People who mend belts, bags, pet collars and watch straps at home need clean round holes in several sizes, without a hammer or loose parts to lose. They need a hand-held rotary hole punch: pliers with a turning head that offers six hole sizes.

The user picks a size by feel, lays the strap in and squeezes with one hand. The tool opens again by itself, and a thumb can lock it shut for the drawer. Waste must not jam it. It lives indoors and is handled with damp hands.

The shop price should be about €12, so the works cost matters more than looks. We are a general hand-tool maker with forging, die casting, plastics moulding, machining, presswork, heat treatment and plating. Our suppliers cover wire goods, powder metal, castings, rubber and standard fasteners.

| Need | Target or limit |
|---|---|
| Volume | 100,000 a year |
| Holes | 2 to 4.5 mm in 0.5 mm steps, each within 0.15 mm |
| Work | leather to 3 mm; jaws open at least 5 mm |
| Reach | hole centre at least 20 mm from a strap's edge |
| Cutting force, largest hole | 600 N |
| Hand force for that cut, mid-grip | 350 N at most |
| Hard squeeze, mid-grip | 400 N, no lasting bend |
| Overload at the punch | 1200 N, still cuts |
| Closing it empty, mid-grip | 10 N at most |
| Changing size | 0.1 to 0.4 N m |
| Handle span, open | 100 mm at most |
| Length, open or shut | 240 mm at most |
| Mass | 300 g at most |
| Edge life | 5,000 holes |
| Works cost | €3 at most |

## Design

**What the squeeze allows**

1. **Lever arms.** I take mid-grip as 110 mm from the pivot, with the handle tips about 140 to 145 mm out. Allowing 8 N for the return spring, the punch may act at most (350 − 8) × 110 / 600 = 63 mm from the pivot. I set 51.7 mm. The cut then needs 600 × 51.7 / 110 = 282 N, about 290 N with the spring. A compound linkage would ease the hand, but the limit is met without its extra links and pins.

2. **Loads.** A 400 N squeeze puts about 850 N on the punch. The 1200 N overload answers to 564 N at the hand, and the pivot carries the sum, about 1.8 kN.

**Six sizes without loose parts**

3. **A wheel of tubes.** Screw-in punches would need only one seat, but they get lost. Six tubes stand 60° apart on a turret, with their edges 24 mm from its axis. The neighbours' edges stand 24 × (1 − cos 60°) = 12 mm above the working one, clear of the strap.

4. **Pressed levers.** Solid forged levers 8 mm wide and 12 mm deep would see 400 × 110 / (8 × 12² / 6) = 229 MPa. Two of them, 210 mm long, weigh 317 g, over the limit before any turret is fitted. Tapering saves weight, but the turret slot must still be cut. Channels of 2 mm strip form handle, joint and turret cheeks in one pressing, which serves both mass and cost. The anvil lever is S355MC; the turret lever is S420MC, because a hard squeeze would bring S355 to its yield. Nickel plating protects them from damp hands.

5. **Reach and opening.** The anvil lever turns 7.5°, which lifts the anvil by about 6.8 mm. Behind the anvil the jaw is flat, then climbs 28.5° toward the joint; the two planes meet 16.7 mm from the anvil's centre. A flat strap on the 4 mm high anvil meets that slope 16.7 + 4 / tan 28.5° = 24 mm from the hole centre.

**Carrying the cut and losing the waste**

6. **Hollow axle.** A solid turret pin would block the slugs. The axle is a tube with a 14 mm bore, turning in both cheeks. Each punch shank passes through hub and axle wall, so slugs fall into the bore and out of its ends. The shanks also key axle to hub. A rim outside one cheek and a bought DIN 471 ring outside the other keep the cheeks from spreading.

7. **Hub.** It needs six flats, six detent grooves and a bore. Sintering gives these without milling; only the cross seats are drilled and reamed. Each tube's 8 mm collar bears on about 22 mm² around its 6 mm seat, or 55 MPa at 1200 N.

8. **Tubes.** They are C45, turned, hardened toward 55 HRC, then bevel-ground. A knurled band, 6.01 mm in a 6 mm seat, holds each one. The bore opens by 0.2 mm about 3 mm behind the edge, to free the slugs.

9. **Soft anvil, parallel at the end.** The edge is only 0.05 mm wide. On the largest tube that is 0.7 mm², so 600 N presses at over 800 MPa. Hard steel would blunt it and plastic would be cut through. Brass takes a shallow mark. The seat is slanted 8.5°: the stroke's 7.5° plus the working tube's 1° lean. Edge and anvil therefore meet flat.

**Click, spring and lock**

10. **Detent.** The cutting force passes through the turret's centre, so the detent only has to locate. A 0.8 mm leaf presses a V nose into the hub's grooves, 12.2 mm from the axis. One strip and one blind rivet do the work of a ball, spring and drilled housing.

11. **Return spring.** A 2 mm wire coil round the pivot, hidden in the anvil lever's waist, gives about 0.61 N m open and 0.87 N m shut. That is 5.6 to 7.9 N at the grip.

12. **Latch.** A loop over the handle tips could lock the tool but could not limit its opening. A thumb latch at the joint does both. Lying flat, it stops the anvil lever's back. Tipped forward, its heel stands on that back about 10° past dead centre. A finger clicks into one of two holes to hold either position.

**Making 100,000 a year**

- Levers: blank, press, trim, pierce, tumble, nickel plate. The turret lever's channel only widens toward its mouth, so it leaves the die in one stroke.
- Pivot rivet and anvil: cold-headed, with plain round shapes and soft tails to set.
- Spring: coiled, stress-relieved, blackened.
- Leaf and latch: C67S and C45 strip from progressive dies, formed soft and then hardened.
- Hub: one outline along the pressing axis, with shallow face grooves.
- Axle: turned from tube, grooved, cross-drilled, blackened.
- Bought: blind rivet ISO 15979 3.2 × 6 and retaining ring DIN 471 16 × 1.

**Assembly**

1. Rivet the anvil into its jaw and slide that lever into the turret lever.
2. Spread the handles until the spring is slack, insert it, push the pivot rivet through and set its tail.
3. Squeeze the handles against the spring, drop the latch's lugs into their notches and stake the lips over them.
4. Slide in the hub, push the axle through, line up the holes with a drift and fit the ring.
5. Press in the six tubes. They come after the axle because they pass through it.
6. Fit the leaf and its blind rivet, oil the joint and make a trial cut with each tube.

**Check against the brief**

| Target | Verdict |
|---|---|
| Volume | Met in principle: every process suits 100,000 a year |
| Holes | Six bores of 2 to 4.5 mm; the 0.15 mm is to be tested |
| Opening | Met: 6.8 mm at the centre, 6.5 mm at the largest tube's inner edge |
| Reach | Met: 24 mm for a flat strap |
| Hand force | Met: about 290 N |
| 400 N squeeze | To be tested. Estimates reach 340 to 360 MPa in the turret lever. S355 would yield at 355 MPa, and the latch notch's root would probably take a small local set. In S420MC strip, 420 / 360 leaves 17% in hand; its forming and the notch are to be tested, and the strip may cost a little more |
| 1200 N overload | To be tested; small spots on the lever edges are expected to yield |
| Empty closing | Not shown: 7.9 N before friction, and spring legs 7° out would use up the 2.1 N left below the limit. The spring's angle tolerance must be set, and the stiffest one tried |
| Changing size | To be tested: about 0.18 N m expected, 0.38 N m dry, and 0.10 N m with every tolerance loose. The leaf is preloaded by a 3° bend toward the hub; at 2.5° it would press 13% less, and the loosest turret might just miss, at 0.09 N m. Both ends are close to their limits: the loosest turret must be tried oiled and the tightest dry, which may exceed 0.4 N m |
| Handle span | Met: 89 mm, about 91 mm with play |
| Length | Met: about 210 mm open, 215 mm shut |
| Mass | Met: the pieces add up to an estimated 273 g, more than the 250 g specified; lever strip a tenth too thick would add about 21 g, making 294 g against 300 g |
| Opening by itself | To be tested: the spring draws the punch back with about 17 N. If that doesn't free the largest tube from 3 mm leather, a stripper must be added |
| Edge life, picking a size by feel, clearing waste, damp hands, staying shut | To be tested |
| Works cost | Not costed; pressed levers, sintered hub and bought fasteners serve it, but the sum must be set against €3 before release |

**Trade-offs**

- The axle wall under the ring groove is only 0.6 mm, because the bore stays 14 mm. It lies outside the cheek and carries no cutting force.
- Not accepted yet: the latch's finger is highly stressed, an estimated 1000 to 1230 MPa, and needs a cycling test. If it sets or cracks, it must be made slimmer or longer.
- As opening stop, the latch is good for about 135 N of pull on a handle, well below a hard squeeze.
- Turret play can tilt the edge by an estimated 0.03 mm, or 0.05 mm at worst, which may leave a thread in thin card.

**A lever near its yield point, a click that may be faint or stiff**

The turret lever holds up release until one has borne the 400 N squeeze without a lasting bend. So does the leaf, until the loosest turret and the tightest both turn within 0.1 to 0.4 N m. Its bend can be corrected while its die is tried out, but that shifts both ends the same way; if both miss, the tolerances of leaf and hub must be narrowed.

design.py (build123d, millimetres) builds the pieces and their assembly, and ends with product, the parts list, where each made piece names the folder of its shop programs. Its other words: bodies: what moves as one, the first standing still; joins: how the copies of a body hold; joints: a tree, each at 0 in the pose drawn; after: joints that move first; holds_by: the pair that keeps a setting, or hand, or load; flexible: thin and springy; stops: copies that meet at the end of a range; followers: pushed along until they touch; springs: their two ends; order: each copy with the way it comes from, and how far; show: about six seconds of the product at work; stands: false if it is held, hung or bolted down; set: formed after fitting; bends: pressed aside as the other moves; limbs: a latch, tab or flap that bends as part of its piece; yearly: how many are made in a year; spec: the ratings, loads, sizes and flows of such a product; turn: leaves its place by turning.

FILE: design.py
"""Revolving punch pliers: two pressed levers, a turret of six tubes, a brass anvil and a thumb latch."""
from math import cos, radians, sin, tan

from build123d import *


def polar(length, angle, start=(0, 0)):
    """The point of the side view that lies length from start, at angle."""
    return start[0] + length * cos(radians(angle)), start[1] + length * sin(radians(angle))


def turned(side, angle, start=(0, 0)):
    """A point of the side view, turned counter-clockwise by angle and laid off from start."""
    return polar(side[1], angle + 90, polar(side[0], angle, start))


def way(length, angle):
    """A move in the side view."""
    x, z = polar(length, angle)
    return x, 0, z


def at(side, angle=0, y=0):
    """A place in the side view, turned counter-clockwise by angle."""
    return Pos(side[0], y, side[1]) * Rot(0, -angle, 0)


# Both levers. Points are (x, z) from the pivot, with the pliers open.
PIVOT_HEIGHT, STROKE = 39, 7.5
SHEET, HANDLE_W, JAW_W, WAIST_W = 2, 14.5, 14, 12
HANDLE_R, JAW_R, WAIST_R = 6.5, 4, 4  # corners of the backs
PLAY = 0.4  # between the plates and what turns in them
PIVOT_D, TAIL_D, HOLE_PLAY = 6, 4.5, 0.1

# Turret
TURRET, EDGE_R = (-52, 18), 24
TUBE_SIZES = (2, 2.5, 3, 3.5, 4, 4.5)  # the holes that they cut, clockwise in order of size
INDEX = 360 / len(TUBE_SIZES)
TUBE_LEAN = 1  # of the working tube
FIRST_TUBE = TUBE_LEAN - 90 - 2 * INDEX
AXLE_BORE, RIM_D, RIM_H, RIM_R, BORE_R = 14, 17.5, 0.9, 0.4, 0.8  # the axle is hollow, with a rim outside the near cheek
HUB_D, HUB_FLATS, HUB_W, HUB_BORE = 29, 26, 13, 16
AXLE_D, CHEEK_HOLE = HUB_BORE - 0.05, HUB_BORE + HOLE_PLAY
GROOVE_FLANK, GROOVE_R, NOSE_DEPTH = 35, 1, 0.7  # the detent's nose lies so deep in a V groove
SHANK_D, SHANK_L = 6, (HUB_FLATS - AXLE_BORE) / 2  # the shanks pass through hub and axle, and key them together
PILOT_D, KNURL_D, KNURL_L = SHANK_D - 0.1, SHANK_D + 0.01, 3  # a straight knurl, drawn plain, holds each shank in the hub
COLLAR_D, COLLAR_L, LEAD_IN = 8, 1, 0.3
TUBE_L = EDGE_R - HUB_FLATS / 2
ROOT_WALL, TIP_WALL, EDGE_WALL, BEVEL_L = 0.85, 0.4, 0.05, 0.5
RELIEF, LAND_L = 0.2, 3  # the bore widens behind the edge
RING_T, RING_BACK, RING_LUG, RING_EYE, RING_GAP = 1, 2.2, 3.7, 1.7, 2.5  # retaining ring DIN 471 16 x 1 as fitted, outside the far cheek
RING_GROOVE_D, RING_GROOVE_W, RING_LAND = 15.2, 1.1, 1.5  # its groove to DIN 471, and the axle's end beyond it

# Turret lever
JOINT_W = WAIST_W + PLAY + 2 * SHEET
HEAD_W = HUB_W + PLAY + 2 * SHEET
AXLE_GRIP = HEAD_W + PLAY / 2  # between its rim and the ring's groove
AXLE_L = RIM_H + AXLE_GRIP + RING_GROOVE_W + RING_LAND
STEP_ANGLE, STEP_R = 40, 3
FRONT_STEP, REAR_STEP = (11.5, 10), (-10.5, -14)  # distances from the pivot
CHEEK_R, CHEEK_FROM, CHEEK_ARC = 14.6, 160, 125
LOWER_BACK = [(-120, -18), (16.5, -18), (50, -24.5), (105, -32.5), (230, -58.5)]  # runs on past the trim at both ends
LOWER_BACK_RADII = [20, 300, 300]
PEAK = (-43.5, 35.2)
BROW = [(-60, 30.7), (-52.5, 33.6), PEAK]
UPPER_EDGE = [PEAK, (-40.5, 30.5), (-34, 25.8), (-25, 24.6), (-15, 22.7), (-5, 19.3), (2, 15.8), (7, 12.7), (18, 5.2), (32, -2.7),
              (50, -10.5), (62, -13), (96, -18), (117, -23), (130, -29.5), (135, -36), (134, -41)]
THROAT = [(-42, 6.3), (-35, 8.4), (-29.5, 9), (-24, 8), (-19, 5), (-14.7, -0.3), (-11, -5.8), (-6, -9), (0, -10), (9, -11), (13, -13.2), (18, -20)]

# Anvil: it lies square under the working tube when the pliers are shut
ANVIL_D, ANVIL_H, ANVIL_EDGE = 9, 4, 0.4
STEM_D, STEM_HEAD_D, STEM_HEAD_H = 4, 5.8, 1.2
SEAT_ANGLE = TUBE_LEAN + STROKE
SEAT = turned(polar(EDGE_R + ANVIL_H, TUBE_LEAN - 90, TURRET), STROKE)

# Anvil lever
WAIST_ANGLE, WAIST_TOP = 37, 8.7  # its back at the joint: slant, and distance from the pivot
CREST = polar(WAIST_TOP, WAIST_ANGLE + 90)
NOSE = polar(-1, SEAT_ANGLE, SEAT)
JAW_BEND = tuple(Axis(SEAT, polar(1, SEAT_ANGLE)).intersect(Axis(CREST, polar(1, WAIST_ANGLE))))[:2]
UPPER_BACK = [NOSE, JAW_BEND, polar(22, WAIST_ANGLE, CREST), (35, 31.3), (70, 38.7), (122, 46), (144, 53)]
UPPER_BACK_RADII = [16, 40, 100, 400, 80]
JAW_FLARE, HANDLE_FLARE = (25, 39), (78, 96)  # from and to, along the back from the nose
CHANNEL_DEPTH = 26  # before trimming
RIM = [(-62, -24.5), (-52, -23.2), (-38, -23.2), (-22, -20.6), (-2, -10.3), (8, -3), (18, 5.3), (32, 14.5), (45, 20.3), (62, 25),
       (96, 30.5), (113, 33.6), (126, 38.5), (133.5, 44.5), (135.5, 49), (134, 53)]

# Pivot rivet
HEAD_D, HEAD_H, HEAD_RIM = 10, 2.2, 0.5
TAIL_HEAD_D, TAIL_HEAD_H, SHOULDER_LEAD = 7, 1.6, 0.25

# Detent leaf: x runs from its nose toward its rivet
DETENT_R, DETENT_ANGLE = 12.2, TUBE_LEAN + INDEX
DETENT = polar(DETENT_R, DETENT_ANGLE, TURRET)
LEAF_PLACE = at(DETENT, DETENT_ANGLE - 90, -HEAD_W / 2) * Rot(90, 0, 0)
LEAF_T, LEAF_BEND_R, NOSE_SLOPE, NOSE_TAIL = 0.8, 1.2, 50, 1
LEAF_CREASE, CREASE_R, LEAF_RISE = 29, 100, 1  # the blade stands off the cheek, so it stays sprung over the hub's whole end play
LEAF_PRELOAD = 3  # the blade is bent so many degrees further toward the hub than it is drawn
NOSE_PRESS = 0.5  # the nose is drawn so far into its groove, which the end play takes up
NOSE_R = LEAF_BEND_R + LEAF_T
NOSE_DROP = LEAF_CREASE * sin(radians(LEAF_RISE)) + SHEET + PLAY / 2 + NOSE_DEPTH + NOSE_PRESS
NOSE_RAMP = (NOSE_DROP - (LEAF_BEND_R + NOSE_R) * (1 - cos(radians(NOSE_SLOPE)))) / sin(radians(NOSE_SLOPE))
NOSE_ROOT = (LEAF_BEND_R + NOSE_R) * sin(radians(NOSE_SLOPE)) + NOSE_RAMP * cos(radians(NOSE_SLOPE))
BLADE_L = LEAF_CREASE - NOSE_ROOT - (NOSE_DROP - NOSE_R + LEAF_T / 2) * tan(radians(LEAF_RISE))  # centres the nose in its groove
TONGUE_W, LEAF_CORNER_R, LEAF_TIP_R = 3.8, 2.5, 0.8
LEAF_BLADE = [(5.2, TONGUE_W / 2), (43, 6), (39.8, -7), (8.6, -6.4), (5.8, -TONGUE_W / 2)]
LEAF_HOLE = (35.5, -0.6)
WINDOW_W, WINDOW_FROM, WINDOW_TO = 4.1, -3.8, 6.2
BLIND_D, BLIND_HOLE, BLIND_HEAD_D, BLIND_HEAD_H, BLIND_BORE = 3.2, 3.3, 6.2, 1.1, 1.8  # blind rivet ISO 15979
BULB_D, BULB_L = 4.4, 2.6

# Latch: x runs from its lugs toward the knee. Lying on the waist, it is the opening stop.
# Tipped forward with the pliers shut, its heel stands on the waist past dead centre and its tab rests on the cheeks.
LATCH_T, LATCH_BEND_R, KNEE, KNEE_ANGLE, TAB_L = 1.5, 2.25, 8.1, 67, 8.6
TAB_R, LUG_W, LUG_R, HEEL, NECK_END = 5, 2, 0.3, 1.7, 5.7
NECK_W, LATCH_W = WAIST_W + PLAY / 2, JOINT_W - 1
LUG = polar(9, WAIST_ANGLE, polar(LATCH_T / 2, WAIST_ANGLE + 90, CREST))
NOTCH_D, NOTCH_ANGLE, NOTCH_L = 2.6, 45, 6
MOUTH_CUT, MOUTH_STAKED = 2, 1.1  # the notch's lips are staked over the lugs
LATCH_BACK, LATCH_SET, LATCHED_STROKE = -17.3, 69.3, 7.3
# A spring finger runs from the tab down the outside of the far plate; its round pad clicks into one hole when off and another when set
FINGER_W, SLOT_END, FINGER_KINK, FINGER_DIP, FINGER_L = 1.8, 4.5, 1, 25, 7.5
PAD_D, CLICK_DEPTH, CLICK_D = 4, 0.3, 2.6
PAD, PAD_Y = polar(FINGER_L, 180 + FINGER_DIP, (FINGER_KINK, 0)), JOINT_W / 2 - CLICK_DEPTH
FINGER_OUT = PAD_Y + PAD_D
FINGER_IN = FINGER_OUT - FINGER_W
CLICKS = [turned(PAD, WAIST_ANGLE + turn, LUG) for turn in (0, LATCH_SET)]

# Return spring
WIRE_D, COIL_R, COIL_PITCH, COILS, PRELOAD = 2, 4.5, 2.1, 2, 18
UPPER_LEG, UPPER_LEG_ANGLE, LOWER_LEG, LOWER_LEG_ANGLE = 17, 40.8, 34, -22.3
COIL_ANGLE = 360 * COILS + 180 + LOWER_LEG_ANGLE - UPPER_LEG_ANGLE
COIL_W = COIL_PITCH * COIL_ANGLE / 360

# Ratings in newtons: the hand's squeeze on the upper handle, 110 from the pivot, and what a tube bears
HAND_FORCE, HAND_AT, TUBE_FORCE = 400, (102, 43), 1200


def turret_form(inset):
    """The turret lever's channel before trimming: its outside, or with an inset of SHEET its inside."""
    with BuildSketch(Plane.XZ) as side:
        with BuildLine():
            FilletPolyline(LOWER_BACK, radius=LOWER_BACK_RADII)
            Polyline(LOWER_BACK[-1], (LOWER_BACK[-1][0], 200), (LOWER_BACK[0][0], 200), LOWER_BACK[0])
        make_face()
        offset(amount=-inset)
    with BuildPart() as form:
        # The joint plates are stepped out from the handle, and the cheeks from them, so the channel widens toward its mouth
        with BuildSketch(Plane((0, 0, 0), x_dir=way(1, STEP_ANGLE + 90), z_dir=way(1, STEP_ANGLE))) as plan:
            rows = [(REAR_STEP[1] - SHEET - 1 + inset, HANDLE_W), (REAR_STEP[1], HANDLE_W), (REAR_STEP[0], JOINT_W), (FRONT_STEP[1], JOINT_W), (FRONT_STEP[0], HEAD_W), (300, HEAD_W)]
            Polygon([(u, inset - w / 2) for u, w in rows] + [(u, w / 2 - inset) for u, w in reversed(rows)], align=None)
            fillet(plan.vertices().filter_by_position(Axis.X, REAR_STEP[1], FRONT_STEP[0]), STEP_R)
        extrude(amount=300, both=True)
        extrude(side.sketch, amount=HEAD_W, both=True, mode=Mode.INTERSECT)
        # The handle, with its round back
        with BuildPart() as handle:
            extrude(side.sketch, amount=HANDLE_W / 2 - inset, both=True)
            fillet([e for e in handle.edges() if abs(e.center().Y) > 1 and e.center().Z < 0], HANDLE_R - inset)
    return form.part


def make_turret_lever(mouth=MOUTH_STAKED):
    with BuildPart() as lever:
        add(turret_form(0))
        add(turret_form(SHEET), mode=Mode.SUBTRACT)
        with BuildSketch(Plane.XZ):
            with BuildLine():
                cheek = CenterArc(TURRET, CHEEK_R, CHEEK_FROM, CHEEK_ARC)
                Spline(cheek @ 0, *BROW, tangents=(-(cheek % 0), polar(1, 9)))
                Spline(UPPER_EDGE)
                Polyline(UPPER_EDGE[-1], (THROAT[-1][0], UPPER_EDGE[-1][1]), THROAT[-1])
                Spline(cheek @ 1, *THROAT, tangents=(cheek % 1, polar(1, -60)))
            make_face()
            with Locations(TURRET):
                Circle(CHEEK_HOLE / 2, mode=Mode.SUBTRACT)
            # Notch for the latch's lugs
            with Locations(LUG):
                Circle(NOTCH_D / 2, mode=Mode.SUBTRACT)
                Rectangle(NOTCH_L, mouth, NOTCH_ANGLE, align=(Align.MIN, Align.CENTER), mode=Mode.SUBTRACT)
        extrude(amount=HANDLE_W, both=True, mode=Mode.INTERSECT)
        # Near side: pivot hole, detent window and the leaf's rivet hole
        with BuildSketch(Plane.XZ):
            Circle((PIVOT_D + HOLE_PLAY) / 2)
            with Locations(Pos(DETENT) * Rot(0, 0, DETENT_ANGLE - 90)):
                with Locations(((WINDOW_FROM + WINDOW_TO) / 2, 0)):
                    SlotOverall(WINDOW_TO - WINDOW_FROM, WINDOW_W)
                with Locations(LEAF_HOLE):
                    Circle(BLIND_HOLE / 2)
        extrude(amount=HANDLE_W, mode=Mode.SUBTRACT)
        # Far side: the holes for the pivot's tail and for the latch's pad
        with BuildSketch(Plane.XZ):
            Circle((TAIL_D + HOLE_PLAY) / 2)
            with Locations(CLICKS):
                Circle(CLICK_D / 2)
        extrude(amount=-HANDLE_W, mode=Mode.SUBTRACT)
    return lever.part


def anvil_form(inset):
    """The anvil lever's channel before trimming: its outside, or with an inset of SHEET its inside."""
    back = Wire(FilletPolyline([(x, 0, z) for x, z in UPPER_BACK], radius=UPPER_BACK_RADII).edges())
    marks = [0, *(distance / back.length for distance in (*JAW_FLARE, *HANDLE_FLARE)), 1]
    runs = [(JAW_W, JAW_R), (WAIST_W, WAIST_R), (HANDLE_W, HANDLE_R)]

    def across(mark, width, corner):
        with BuildSketch(Plane(back @ mark, x_dir=(0, 1, 0), z_dir=back % mark)) as profile:
            with Locations((0, -inset)):
                Rectangle(width - 2 * inset, CHANNEL_DEPTH - inset, align=(Align.CENTER, Align.MAX))
            fillet(profile.vertices().group_by(Axis.Y)[-1], corner - inset)
        return profile.sketch.face()

    with BuildPart() as form:
        # Round nose; then jaw, waist and handle
        half = split(across(0, *runs[0]), Plane.XZ, Keep.BOTTOM, mode=Mode.PRIVATE)
        revolve(half.faces(), Axis(back @ 0, way(1, SEAT_ANGLE + 90)), 180)
        for k, run in enumerate(runs):
            sweep(across(marks[2 * k], *run), back.trim(marks[2 * k], marks[2 * k + 1]))
        # The flares ease from one run into the next
        steps = [(k / 6, sin(radians(15 * k)) ** 2) for k in range(7)]
        for start, end, first, last in zip(marks[1::2], marks[2::2], runs, runs[1:]):
            loft([across(start + (end - start) * f, *(a + (b - a) * ease for a, b in zip(first, last))) for f, ease in steps])
    return form.part


def make_anvil_lever():
    outside, inside = anvil_form(0), anvil_form(SHEET)
    with BuildPart() as lever:
        add(outside)
        with BuildSketch(Plane.XZ):
            with BuildLine():
                Spline(RIM)
                Polyline(RIM[-1], (RIM[0][0], RIM[-1][1]), RIM[0])
            make_face()
            Circle((PIVOT_D + HOLE_PLAY) / 2, mode=Mode.SUBTRACT)
        extrude(amount=HANDLE_W, both=True, mode=Mode.INTERSECT)
        add(inside, mode=Mode.SUBTRACT)
        with Locations(at(SEAT, SEAT_ANGLE)):
            Hole((STEM_D + HOLE_PLAY) / 2, 2 * SHEET)
    return lever.part


def make_pivot_rivet():
    shoulder = SHEET - JOINT_W  # keeps the plates from clamping the waist; its chamfer picks up the holes
    with BuildPart() as rivet:
        with BuildSketch(Plane.XZ):
            with BuildLine():
                Polyline((HEAD_D / 2, HEAD_RIM), (HEAD_D / 2, 0), (PIVOT_D / 2, 0), (PIVOT_D / 2, shoulder + 2 * SHOULDER_LEAD), (PIVOT_D / 2 - SHOULDER_LEAD, shoulder),
                         (TAIL_D / 2, shoulder), (TAIL_D / 2, -JOINT_W), (TAIL_HEAD_D / 2, -JOINT_W), (TAIL_HEAD_D / 2, -JOINT_W - HEAD_RIM))
                TangentArc((0, HEAD_H), (HEAD_D / 2, HEAD_RIM), tangent=(1, 0))
                TangentArc((0, -JOINT_W - TAIL_HEAD_H), (TAIL_HEAD_D / 2, -JOINT_W - HEAD_RIM), tangent=(1, 0))
                Line((0, HEAD_H), (0, -JOINT_W - TAIL_HEAD_H))
            make_face()
        revolve(axis=Axis.Z)
    return rivet.part


def make_return_spring():
    # A torsion spring round the pivot, with a leg against the back of each handle
    with BuildPart() as spring:
        with BuildLine() as path:
            coil = Helix(COIL_PITCH, COIL_W, COIL_R)
            lower = Line(coil @ 0 - Vector(0, LOWER_LEG), coil @ 0)
            Line(coil @ 1, coil @ 1 + Vector(polar(UPPER_LEG, COIL_ANGLE + 90)))
        with BuildSketch(Plane(lower @ 0, z_dir=lower % 0)):
            Circle(WIRE_D / 2)
        sweep(path=path.wire())
    return spring.part


def hub_compact():
    # A flat for each tube, and between each two a groove for the leaf's nose
    with BuildPart() as compact:
        with BuildSketch():
            RegularPolygon(HUB_FLATS / 2, len(TUBE_SIZES), major_radius=False, rotation=INDEX / 2)
            Circle(HUB_D / 2, mode=Mode.INTERSECT)
        extrude(amount=HUB_W / 2, both=True)
        flank = radians(GROOVE_FLANK)
        root = NOSE_DEPTH + NOSE_R / cos(flank) - NOSE_R
        with BuildSketch(Plane.YZ) as vee:
            Polygon((0, -root), (root / tan(flank), 0), (-root / tan(flank), 0), align=None)
            fillet(vee.vertices().sort_by(Axis.Y)[0], GROOVE_R)
        groove = extrude(amount=(HUB_D - HUB_BORE) / 2, both=True, mode=Mode.PRIVATE)
        with PolarLocations(DETENT_R, len(TUBE_SIZES), INDEX / 2), Locations((0, 0, HUB_W / 2)):
            add(groove, mode=Mode.SUBTRACT)
    return compact.part


def make_hub():
    with BuildPart() as hub:
        add(hub_compact())
        Hole(HUB_BORE / 2)
        with PolarLocations(HUB_FLATS / 2, len(TUBE_SIZES)), Locations(Rot(0, 90, 0)):
            Hole(SHANK_D / 2, SHANK_L)
    return hub.part


def make_axle():
    with BuildPart() as axle:
        with BuildSketch(Plane.XZ) as wall:
            with Locations((AXLE_BORE / 2, AXLE_GRIP / 2 + RIM_H)):
                Rectangle((RIM_D - AXLE_BORE) / 2, RIM_H, align=(Align.MIN, Align.MAX))
                Rectangle((AXLE_D - AXLE_BORE) / 2, AXLE_L, align=(Align.MIN, Align.MAX))
            fillet(wall.vertices().group_by(Axis.Y)[-1].sort_by(Axis.X)[0], BORE_R)
            fillet(wall.vertices().group_by(Axis.Y)[-1].sort_by(Axis.X)[-1], RIM_R)
            chamfer(wall.vertices().group_by(Axis.Y)[0], LEAD_IN)
            with Locations((RING_GROOVE_D / 2, -AXLE_GRIP / 2)):
                Rectangle(RIM_D, RING_GROOVE_W, align=(Align.MIN, Align.MAX), mode=Mode.SUBTRACT)
        revolve(axis=Axis.Z)
        # A hole for each shank
        with PolarLocations(AXLE_D / 2, len(TUBE_SIZES)), Locations(Rot(0, 90, 0)):
            Hole((SHANK_D + HOLE_PLAY) / 2, AXLE_D / 4)
    return axle.part


def make_retaining_ring():
    r = RING_GROOVE_D / 2
    with BuildPart() as ring:
        with BuildSketch():
            # The band tapers from its back to the two lugs
            with Locations((-RING_BACK / 4, 0)):
                Circle(r + 3 * RING_BACK / 4)
            with Locations((r, 0)):
                RectangleRounded(2 * RING_LUG, RING_GAP + 2 * RING_LUG, RING_LUG / 2)
            with Locations((r + RING_LUG / 2, 0)):
                Rectangle(2 * RING_LUG, RING_GAP, mode=Mode.SUBTRACT)
                with GridLocations(0, RING_GAP + RING_LUG, 1, 2):
                    Circle(RING_EYE / 2, mode=Mode.SUBTRACT)
            Circle(r, mode=Mode.SUBTRACT)
        extrude(amount=-RING_T)
    return ring.part


def make_tube(size):
    """The tube that cuts a hole of this size; its collar stands on z = 0."""
    r, land = size / 2, TUBE_L - LAND_L
    with BuildPart() as tube:
        with BuildSketch(Plane.XZ):
            Polygon((r + RELIEF / 2, -SHANK_L), ((PILOT_D - LEAD_IN) / 2, -SHANK_L), (PILOT_D / 2, LEAD_IN - SHANK_L), (PILOT_D / 2, -KNURL_L - LEAD_IN),
                    (KNURL_D / 2, -KNURL_L), (KNURL_D / 2, 0), (COLLAR_D / 2, 0), (COLLAR_D / 2, COLLAR_L), (r + ROOT_WALL, COLLAR_L),
                    (r + TIP_WALL, TUBE_L - BEVEL_L), (r + EDGE_WALL, TUBE_L), (r, TUBE_L), (r, land + RELIEF / 3), (r + RELIEF / 2, land), align=None)
        revolve(axis=Axis.Z)
    return tube.part


def make_leaf_spring():
    with BuildPart() as leaf:
        # The strip with its V-shaped nose
        with BuildSketch(Plane.XZ):
            with BuildLine():
                crease = (LEAF_CREASE, LEAF_T / 2)
                blade = FilletPolyline((LEAF_BLADE[1][0], LEAF_T / 2), crease, polar(BLADE_L, 180 - LEAF_RISE, crease), radius=CREASE_R + LEAF_T / 2)
                down = JernArc(blade @ 1, blade % 1, LEAF_BEND_R + LEAF_T / 2, NOSE_SLOPE)
                ramp = PolarLine(down @ 1, NOSE_RAMP, direction=down % 1)
                nose = JernArc(ramp @ 1, ramp % 1, LEAF_BEND_R + LEAF_T / 2, -2 * NOSE_SLOPE)
                PolarLine(nose @ 1, NOSE_TAIL, direction=nose % 1)
            trace(line_width=LEAF_T)
        extrude(amount=HEAD_W, both=True)
        # Its outline
        with BuildSketch() as plan:
            Polygon([(WINDOW_FROM, TONGUE_W / 2), *LEAF_BLADE, (WINDOW_FROM, -TONGUE_W / 2)][::-1], align=None)
            fillet(plan.vertices().sort_by(Axis.X)[-4:], LEAF_CORNER_R)
            with Locations(LEAF_HOLE):
                Circle(BLIND_HOLE / 2, mode=Mode.SUBTRACT)
        extrude(amount=HEAD_W, both=True, mode=Mode.INTERSECT)
        fillet(leaf.edges().filter_by(lambda e: abs(e.length - LEAF_T) < 0.01).group_by(Axis.X)[0], LEAF_TIP_R)
    return leaf.part


def make_leaf_rivet():
    grip = LEAF_T + SHEET
    with BuildPart() as rivet:
        with BuildSketch(Plane.XZ):
            with BuildLine():
                Polyline((BLIND_HEAD_D / 2, 0), (BLIND_D / 2, 0), (BLIND_D / 2, -grip), (BULB_D / 2, -grip), (BULB_D / 2, -grip - BULB_L / 2),
                         (BLIND_D / 2, -grip - BULB_L), (0, -grip - BULB_L), (0, -grip), (BLIND_BORE / 2, -grip), (BLIND_BORE / 2, BLIND_HEAD_H))
                TangentArc((BLIND_BORE / 2, BLIND_HEAD_H), (BLIND_HEAD_D / 2, 0), tangent=(1, 0))
            make_face()
        revolve(axis=Axis.Z)
    return rivet.part

def make_anvil():
    with BuildPart() as anvil:
        Cylinder(ANVIL_D / 2, ANVIL_H, align=(Align.CENTER, Align.CENTER, Align.MIN))
        fillet(anvil.edges().filter_by(GeomType.CIRCLE), ANVIL_EDGE)
        Cylinder(STEM_D / 2, SHEET, align=(Align.CENTER, Align.CENTER, Align.MAX))
        with Locations((0, 0, -SHEET)):
            Cylinder(STEM_HEAD_D / 2, STEM_HEAD_H, align=(Align.CENTER, Align.CENTER, Align.MAX))
        fillet(anvil.edges().sort_by(Axis.Z)[0], ANVIL_EDGE)
    return anvil.part


def make_latch():
    knee = (KNEE, 0)
    with BuildPart() as latch:
        # The shank and, beside it, the finger; both run up into the tab
        for front, near, far in (([(-HEEL, 0)], -LATCH_W / 2, FINGER_IN), ([PAD, (FINGER_KINK, 0)], FINGER_IN, FINGER_OUT)):
            with BuildSketch(Plane.XZ.offset(-far)):
                with BuildLine():
                    FilletPolyline(*front, knee, polar(TAB_L, KNEE_ANGLE, knee), radius=LATCH_BEND_R + LATCH_T / 2)
                trace(line_width=LATCH_T)
            extrude(amount=far - near)
        # The tab's round top, and the slot that frees the finger
        with BuildSketch(Plane(at(knee, KNEE_ANGLE))):
            with Locations((TAB_L, -LATCH_W / 2)):
                RectangleRounded(3 * TAB_L, LATCH_W / 2 + FINGER_OUT, TAB_R, align=(Align.MAX, Align.MIN))
            with Locations((SLOT_END, FINGER_IN)):
                SlotOverall(2 * TAB_L, FINGER_IN - LATCH_W / 2, align=Align.MAX, mode=Mode.SUBTRACT)
        extrude(amount=2 * KNEE, both=True, mode=Mode.INTERSECT)
        with Locations(at(PAD, FINGER_DIP, PAD_Y + PAD_D / 2)):
            Cylinder(PAD_D / 2, LATCH_T)
        # Heel and neck lie between the plates, and leave a lug on each side
        with BuildSketch():
            for start, end in ((-2 * HEEL, -LUG_W / 2), (LUG_W / 2, NECK_END)):
                with Locations((start, NECK_W / 2)):
                    Rectangle(end - start, (LATCH_W - NECK_W) / 2, align=Align.MIN)
            mirror(about=Plane.XZ)
        extrude(amount=LATCH_T, both=True, mode=Mode.SUBTRACT)
        fillet(latch.edges().filter_by(Axis.Z).filter_by_position(Axis.X, LUG_R - HEEL, NECK_END + LUG_R), LUG_R)
    return latch.part


if __name__ == "__main__":
    pivot = Pos(0, 0, PIVOT_HEIGHT)
    turret = pivot * at(TURRET, FIRST_TUBE) * Rot(90, 0, 0)
    seats = [turret * Rot(0, 0, -INDEX * k) * Pos(HUB_FLATS / 2, 0, 0) * Rot(0, 90, 0) for k in range(len(TUBE_SIZES))]
    assembly = Compound(children=[
        pivot * make_turret_lever(),  # Turret lever-1
        pivot * make_anvil_lever(),  # Anvil lever-1
        pivot * Pos(0, -JOINT_W / 2, 0) * Rot(90, 0, 0) * make_pivot_rivet(),  # Pivot rivet-1
        pivot * at((0, 0), LOWER_LEG_ANGLE - 90, -COIL_W / 2) * Rot(-90, 0, 0) * make_return_spring(),  # Return spring-1
        pivot * at(SEAT, SEAT_ANGLE) * make_anvil(),  # Anvil-1
        pivot * at(LUG, WAIST_ANGLE) * make_latch(),  # Latch-1
        pivot * LEAF_PLACE * make_leaf_spring(),  # Leaf spring-1
        pivot * LEAF_PLACE * Pos(*LEAF_HOLE, LEAF_T) * make_leaf_rivet(),  # Leaf rivet-1
        turret * make_hub(),  # Hub-1
        turret * make_axle(),  # Axle-1
        turret * Pos(0, 0, -AXLE_GRIP / 2) * make_retaining_ring(),  # Retaining ring-1
        seats[0] * make_tube(TUBE_SIZES[0]),  # Punch tube 2.0-1
        seats[1] * make_tube(TUBE_SIZES[1]),  # Punch tube 2.5-1
        seats[2] * make_tube(TUBE_SIZES[2]),  # Punch tube 3.0-1
        seats[3] * make_tube(TUBE_SIZES[3]),  # Punch tube 3.5-1
        seats[4] * make_tube(TUBE_SIZES[4]),  # Punch tube 4.0-1
        seats[5] * make_tube(TUBE_SIZES[5]),  # Punch tube 4.5-1
    ])


def point(side, y=0):
    """A point of the side view, above the floor."""
    return side[0], y, side[1] + PIVOT_HEIGHT


TUBES = [f"Punch tube {size:.1f}" for size in TUBE_SIZES]
TUBE_WAYS = (150, 90, 90, 60, 180, 210)  # where each tube comes from, to reach its seat between the cheeks
FINGER_ROOT = polar(SLOT_END - LATCH_T, KNEE_ANGLE, (KNEE, 0))
product = {
    "name": "Revolving punch pliers",
    "yearly": 100000,
    "pieces": {
        "Turret lever": {"folder": "turret_lever", "material": "structural steel S420MC", "finish": "nickel", "set": True},  # forming strip
        "Anvil lever": {"folder": "anvil_lever", "material": "structural steel S355", "finish": "nickel"},  # forming strip S355MC
        "Pivot rivet": {"folder": "pivot_rivet", "material": "cold-heading steel C10C", "finish": "nickel", "set": True},
        "Return spring": {"folder": "return_spring", "material": "spring steel", "finish": "blackened steel"},
        "Anvil": {"folder": "anvil", "material": "brass C260", "finish": "brass", "set": True},
        "Latch": {"folder": "latch", "material": "steel C45", "finish": "zinc steel"},
        "Leaf spring": {"folder": "leaf_spring", "material": "spring steel", "finish": "blackened steel", "flexible": True},  # strip C67S, hardened
        "Leaf rivet": {"bought": "blind rivet ISO 15979 3.2 x 6", "material": "steel", "finish": "zinc steel", "set": True},
        "Hub": {"folder": "hub", "material": "sintered steel", "finish": "blackened steel"},  # ductile nickel steel powder FN-0205
        "Axle": {"folder": "axle", "material": "structural steel S355", "finish": "blackened steel"},
        "Retaining ring": {"bought": "retaining ring DIN 471 16 x 1", "material": "spring steel", "finish": "blackened steel", "flexible": True},
        **{name: {"folder": f"tube_{size * 10:.0f}", "material": "steel C45", "finish": "blackened steel"} for name, size in zip(TUBES, TUBE_SIZES)},
    },
    "bodies": {
        "frame": ["Turret lever-1", "Pivot rivet-1", "Return spring-1", "Leaf spring-1", "Leaf rivet-1"],
        "jaw": ["Anvil lever-1", "Anvil-1"],
        "turret": ["Hub-1", "Axle-1", "Retaining ring-1", *[f"{name}-1" for name in TUBES]],
        "latch": ["Latch-1"],
    },
    "joins": [
        ["Pivot rivet-1", "Turret lever-1", "stake"],
        ["Leaf rivet-1", "Turret lever-1", "stake"],  # a blind rivet, bulbed by its mandrel
        ["Leaf rivet-1", "Leaf spring-1", "stake"],  # clamped under that rivet's head
        ["Anvil-1", "Anvil lever-1", "stake"],
        ["Retaining ring-1", "Axle-1", "snap"],  # sprung into its groove
        *[[f"{name}-1", "Hub-1", "press"] for name in TUBES],  # knurled
    ],
    "joints": [
        {"name": "squeeze", "type": "hinge", "on": "frame", "moves": "jaw", "at": point((0, 0)), "axis": [0, 1, 0], "range": [0, STROKE]},
        {"name": "index", "type": "hinge", "on": "frame", "moves": "turret", "at": point(TURRET), "axis": [0, 1, 0], "holds_by": ["Leaf spring-1", "Hub-1"]},
        {"name": "lock", "type": "hinge", "on": "frame", "moves": "latch", "at": point(LUG), "axis": [0, -1, 0], "range": [LATCH_BACK, LATCH_SET],
         "after": {"squeeze": STROKE}, "holds_by": ["Latch-1", "Turret lever-1"]},
    ],
    "stops": [
        {"joint": "squeeze", "at": 0, "between": ["Anvil lever-1", "Latch-1"]},
        {"joint": "squeeze", "at": STROKE, "between": ["Anvil-1", "Punch tube 4.0-1"]},
        {"joint": "lock", "at": LATCH_BACK, "between": ["Latch-1", "Anvil lever-1"]},
        {"joint": "lock", "at": LATCH_SET, "between": ["Latch-1", "Turret lever-1"]},
    ],
    "bends": [["Leaf spring-1", "Hub-1"]],
    "limbs": [{"name": "finger", "of": "Latch-1", "box": [[-2 * KNEE, (LATCH_W / 2 + PAD_Y) / 2, -KNEE], [2 * KNEE, FINGER_OUT + 1, FINGER_ROOT[1]]],
               "at": point(turned(FINGER_ROOT, WAIST_ANGLE, LUG), FINGER_OUT - FINGER_W / 2), "axis": way(1, WAIST_ANGLE + FINGER_DIP - 90), "range": [0, 1.1]}],
    "followers": [{"joint": "finger", "between": ["finger", "Turret lever-1"], "toward": -1}],
    "springs": [{"copy": "Return spring-1",
                 "from": ["frame", point(polar(LOWER_LEG, LOWER_LEG_ANGLE, polar(COIL_R, LOWER_LEG_ANGLE - 90)), -COIL_W / 2)],
                 "to": ["jaw", point(polar(UPPER_LEG, UPPER_LEG_ANGLE, polar(COIL_R, UPPER_LEG_ANGLE + 90)), COIL_W / 2)]}],
    "order": [
        {"put": ["Turret lever-1"]},
        {"group": "jaw", "steps": [{"put": ["Anvil lever-1"]}, {"put": ["Anvil-1"], "from": way(1, SEAT_ANGLE + 90), "travel": 20}]},
        {"put": ["@jaw"], "turn": {"at": point((0, 0)), "axis": [0, -1, 0], "angle": 25}, "path": [way(120, 158)]},
        # Without the latch the handles spread until the spring is slack, so its coil lies free for the rivet
        {"put": ["Return spring-1"], "from": way(1, 8), "travel": 150},
        {"put": ["Pivot rivet-1"], "from": [0, -1, 0], "travel": 30},
        {"put": ["Latch-1"], "path": [way(2 * NOTCH_L, NOTCH_ANGLE), way(40, 90)]},  # then the lips are staked
        {"put": ["Hub-1"], "from": way(1, 180), "travel": 40},
        {"put": ["Axle-1"], "from": [0, -1, 0], "travel": 30},  # up to its rim; a drift lines its holes up with the seats
        {"put": ["Retaining ring-1"], "from": [0, 1, 0], "travel": 10},  # spread with ring pliers
        *[{"put": [f"{name}-1"], "path": [way(SHANK_L + LEAD_IN, FIRST_TUBE - INDEX * k), way(50, leave)]} for k, (name, leave) in enumerate(zip(TUBES, TUBE_WAYS))],
        {"put": ["Leaf spring-1"], "from": [0, -1, 0], "travel": 20},
        {"put": ["Leaf rivet-1"], "from": [0, -1, 0], "travel": 20},
    ],
    "show": [
        {"move": {"squeeze": STROKE}, "seconds": 0.6},
        {"move": {"squeeze": 0}, "seconds": 0.5},
        {"move": {"index": 3 * INDEX}, "seconds": 1.6},
        {"move": {"squeeze": STROKE}, "seconds": 0.6},
        {"move": {"lock": LATCH_SET}, "seconds": 0.7},
        {"move": {"squeeze": LATCHED_STROKE}, "seconds": 0.6},
        {"move": {"squeeze": STROKE}, "seconds": 0.3},
        {"move": {"lock": 0}, "seconds": 0.6},
        {"move": {"squeeze": 0}, "seconds": 0.5},
    ],
    "stands": False,
    "spec": {"size": [210, None, None], "grams": 250,
             "loads": [{"joint": "squeeze", "newtons": HAND_FORCE, "at": point(HAND_AT)},
                       {"on": "Punch tube 4.0-1", "newtons": TUBE_FORCE, "way": way(1, TUBE_LEAN + 90), "at": point(polar(EDGE_R, TUBE_LEAN - 90, TURRET))}]},
}
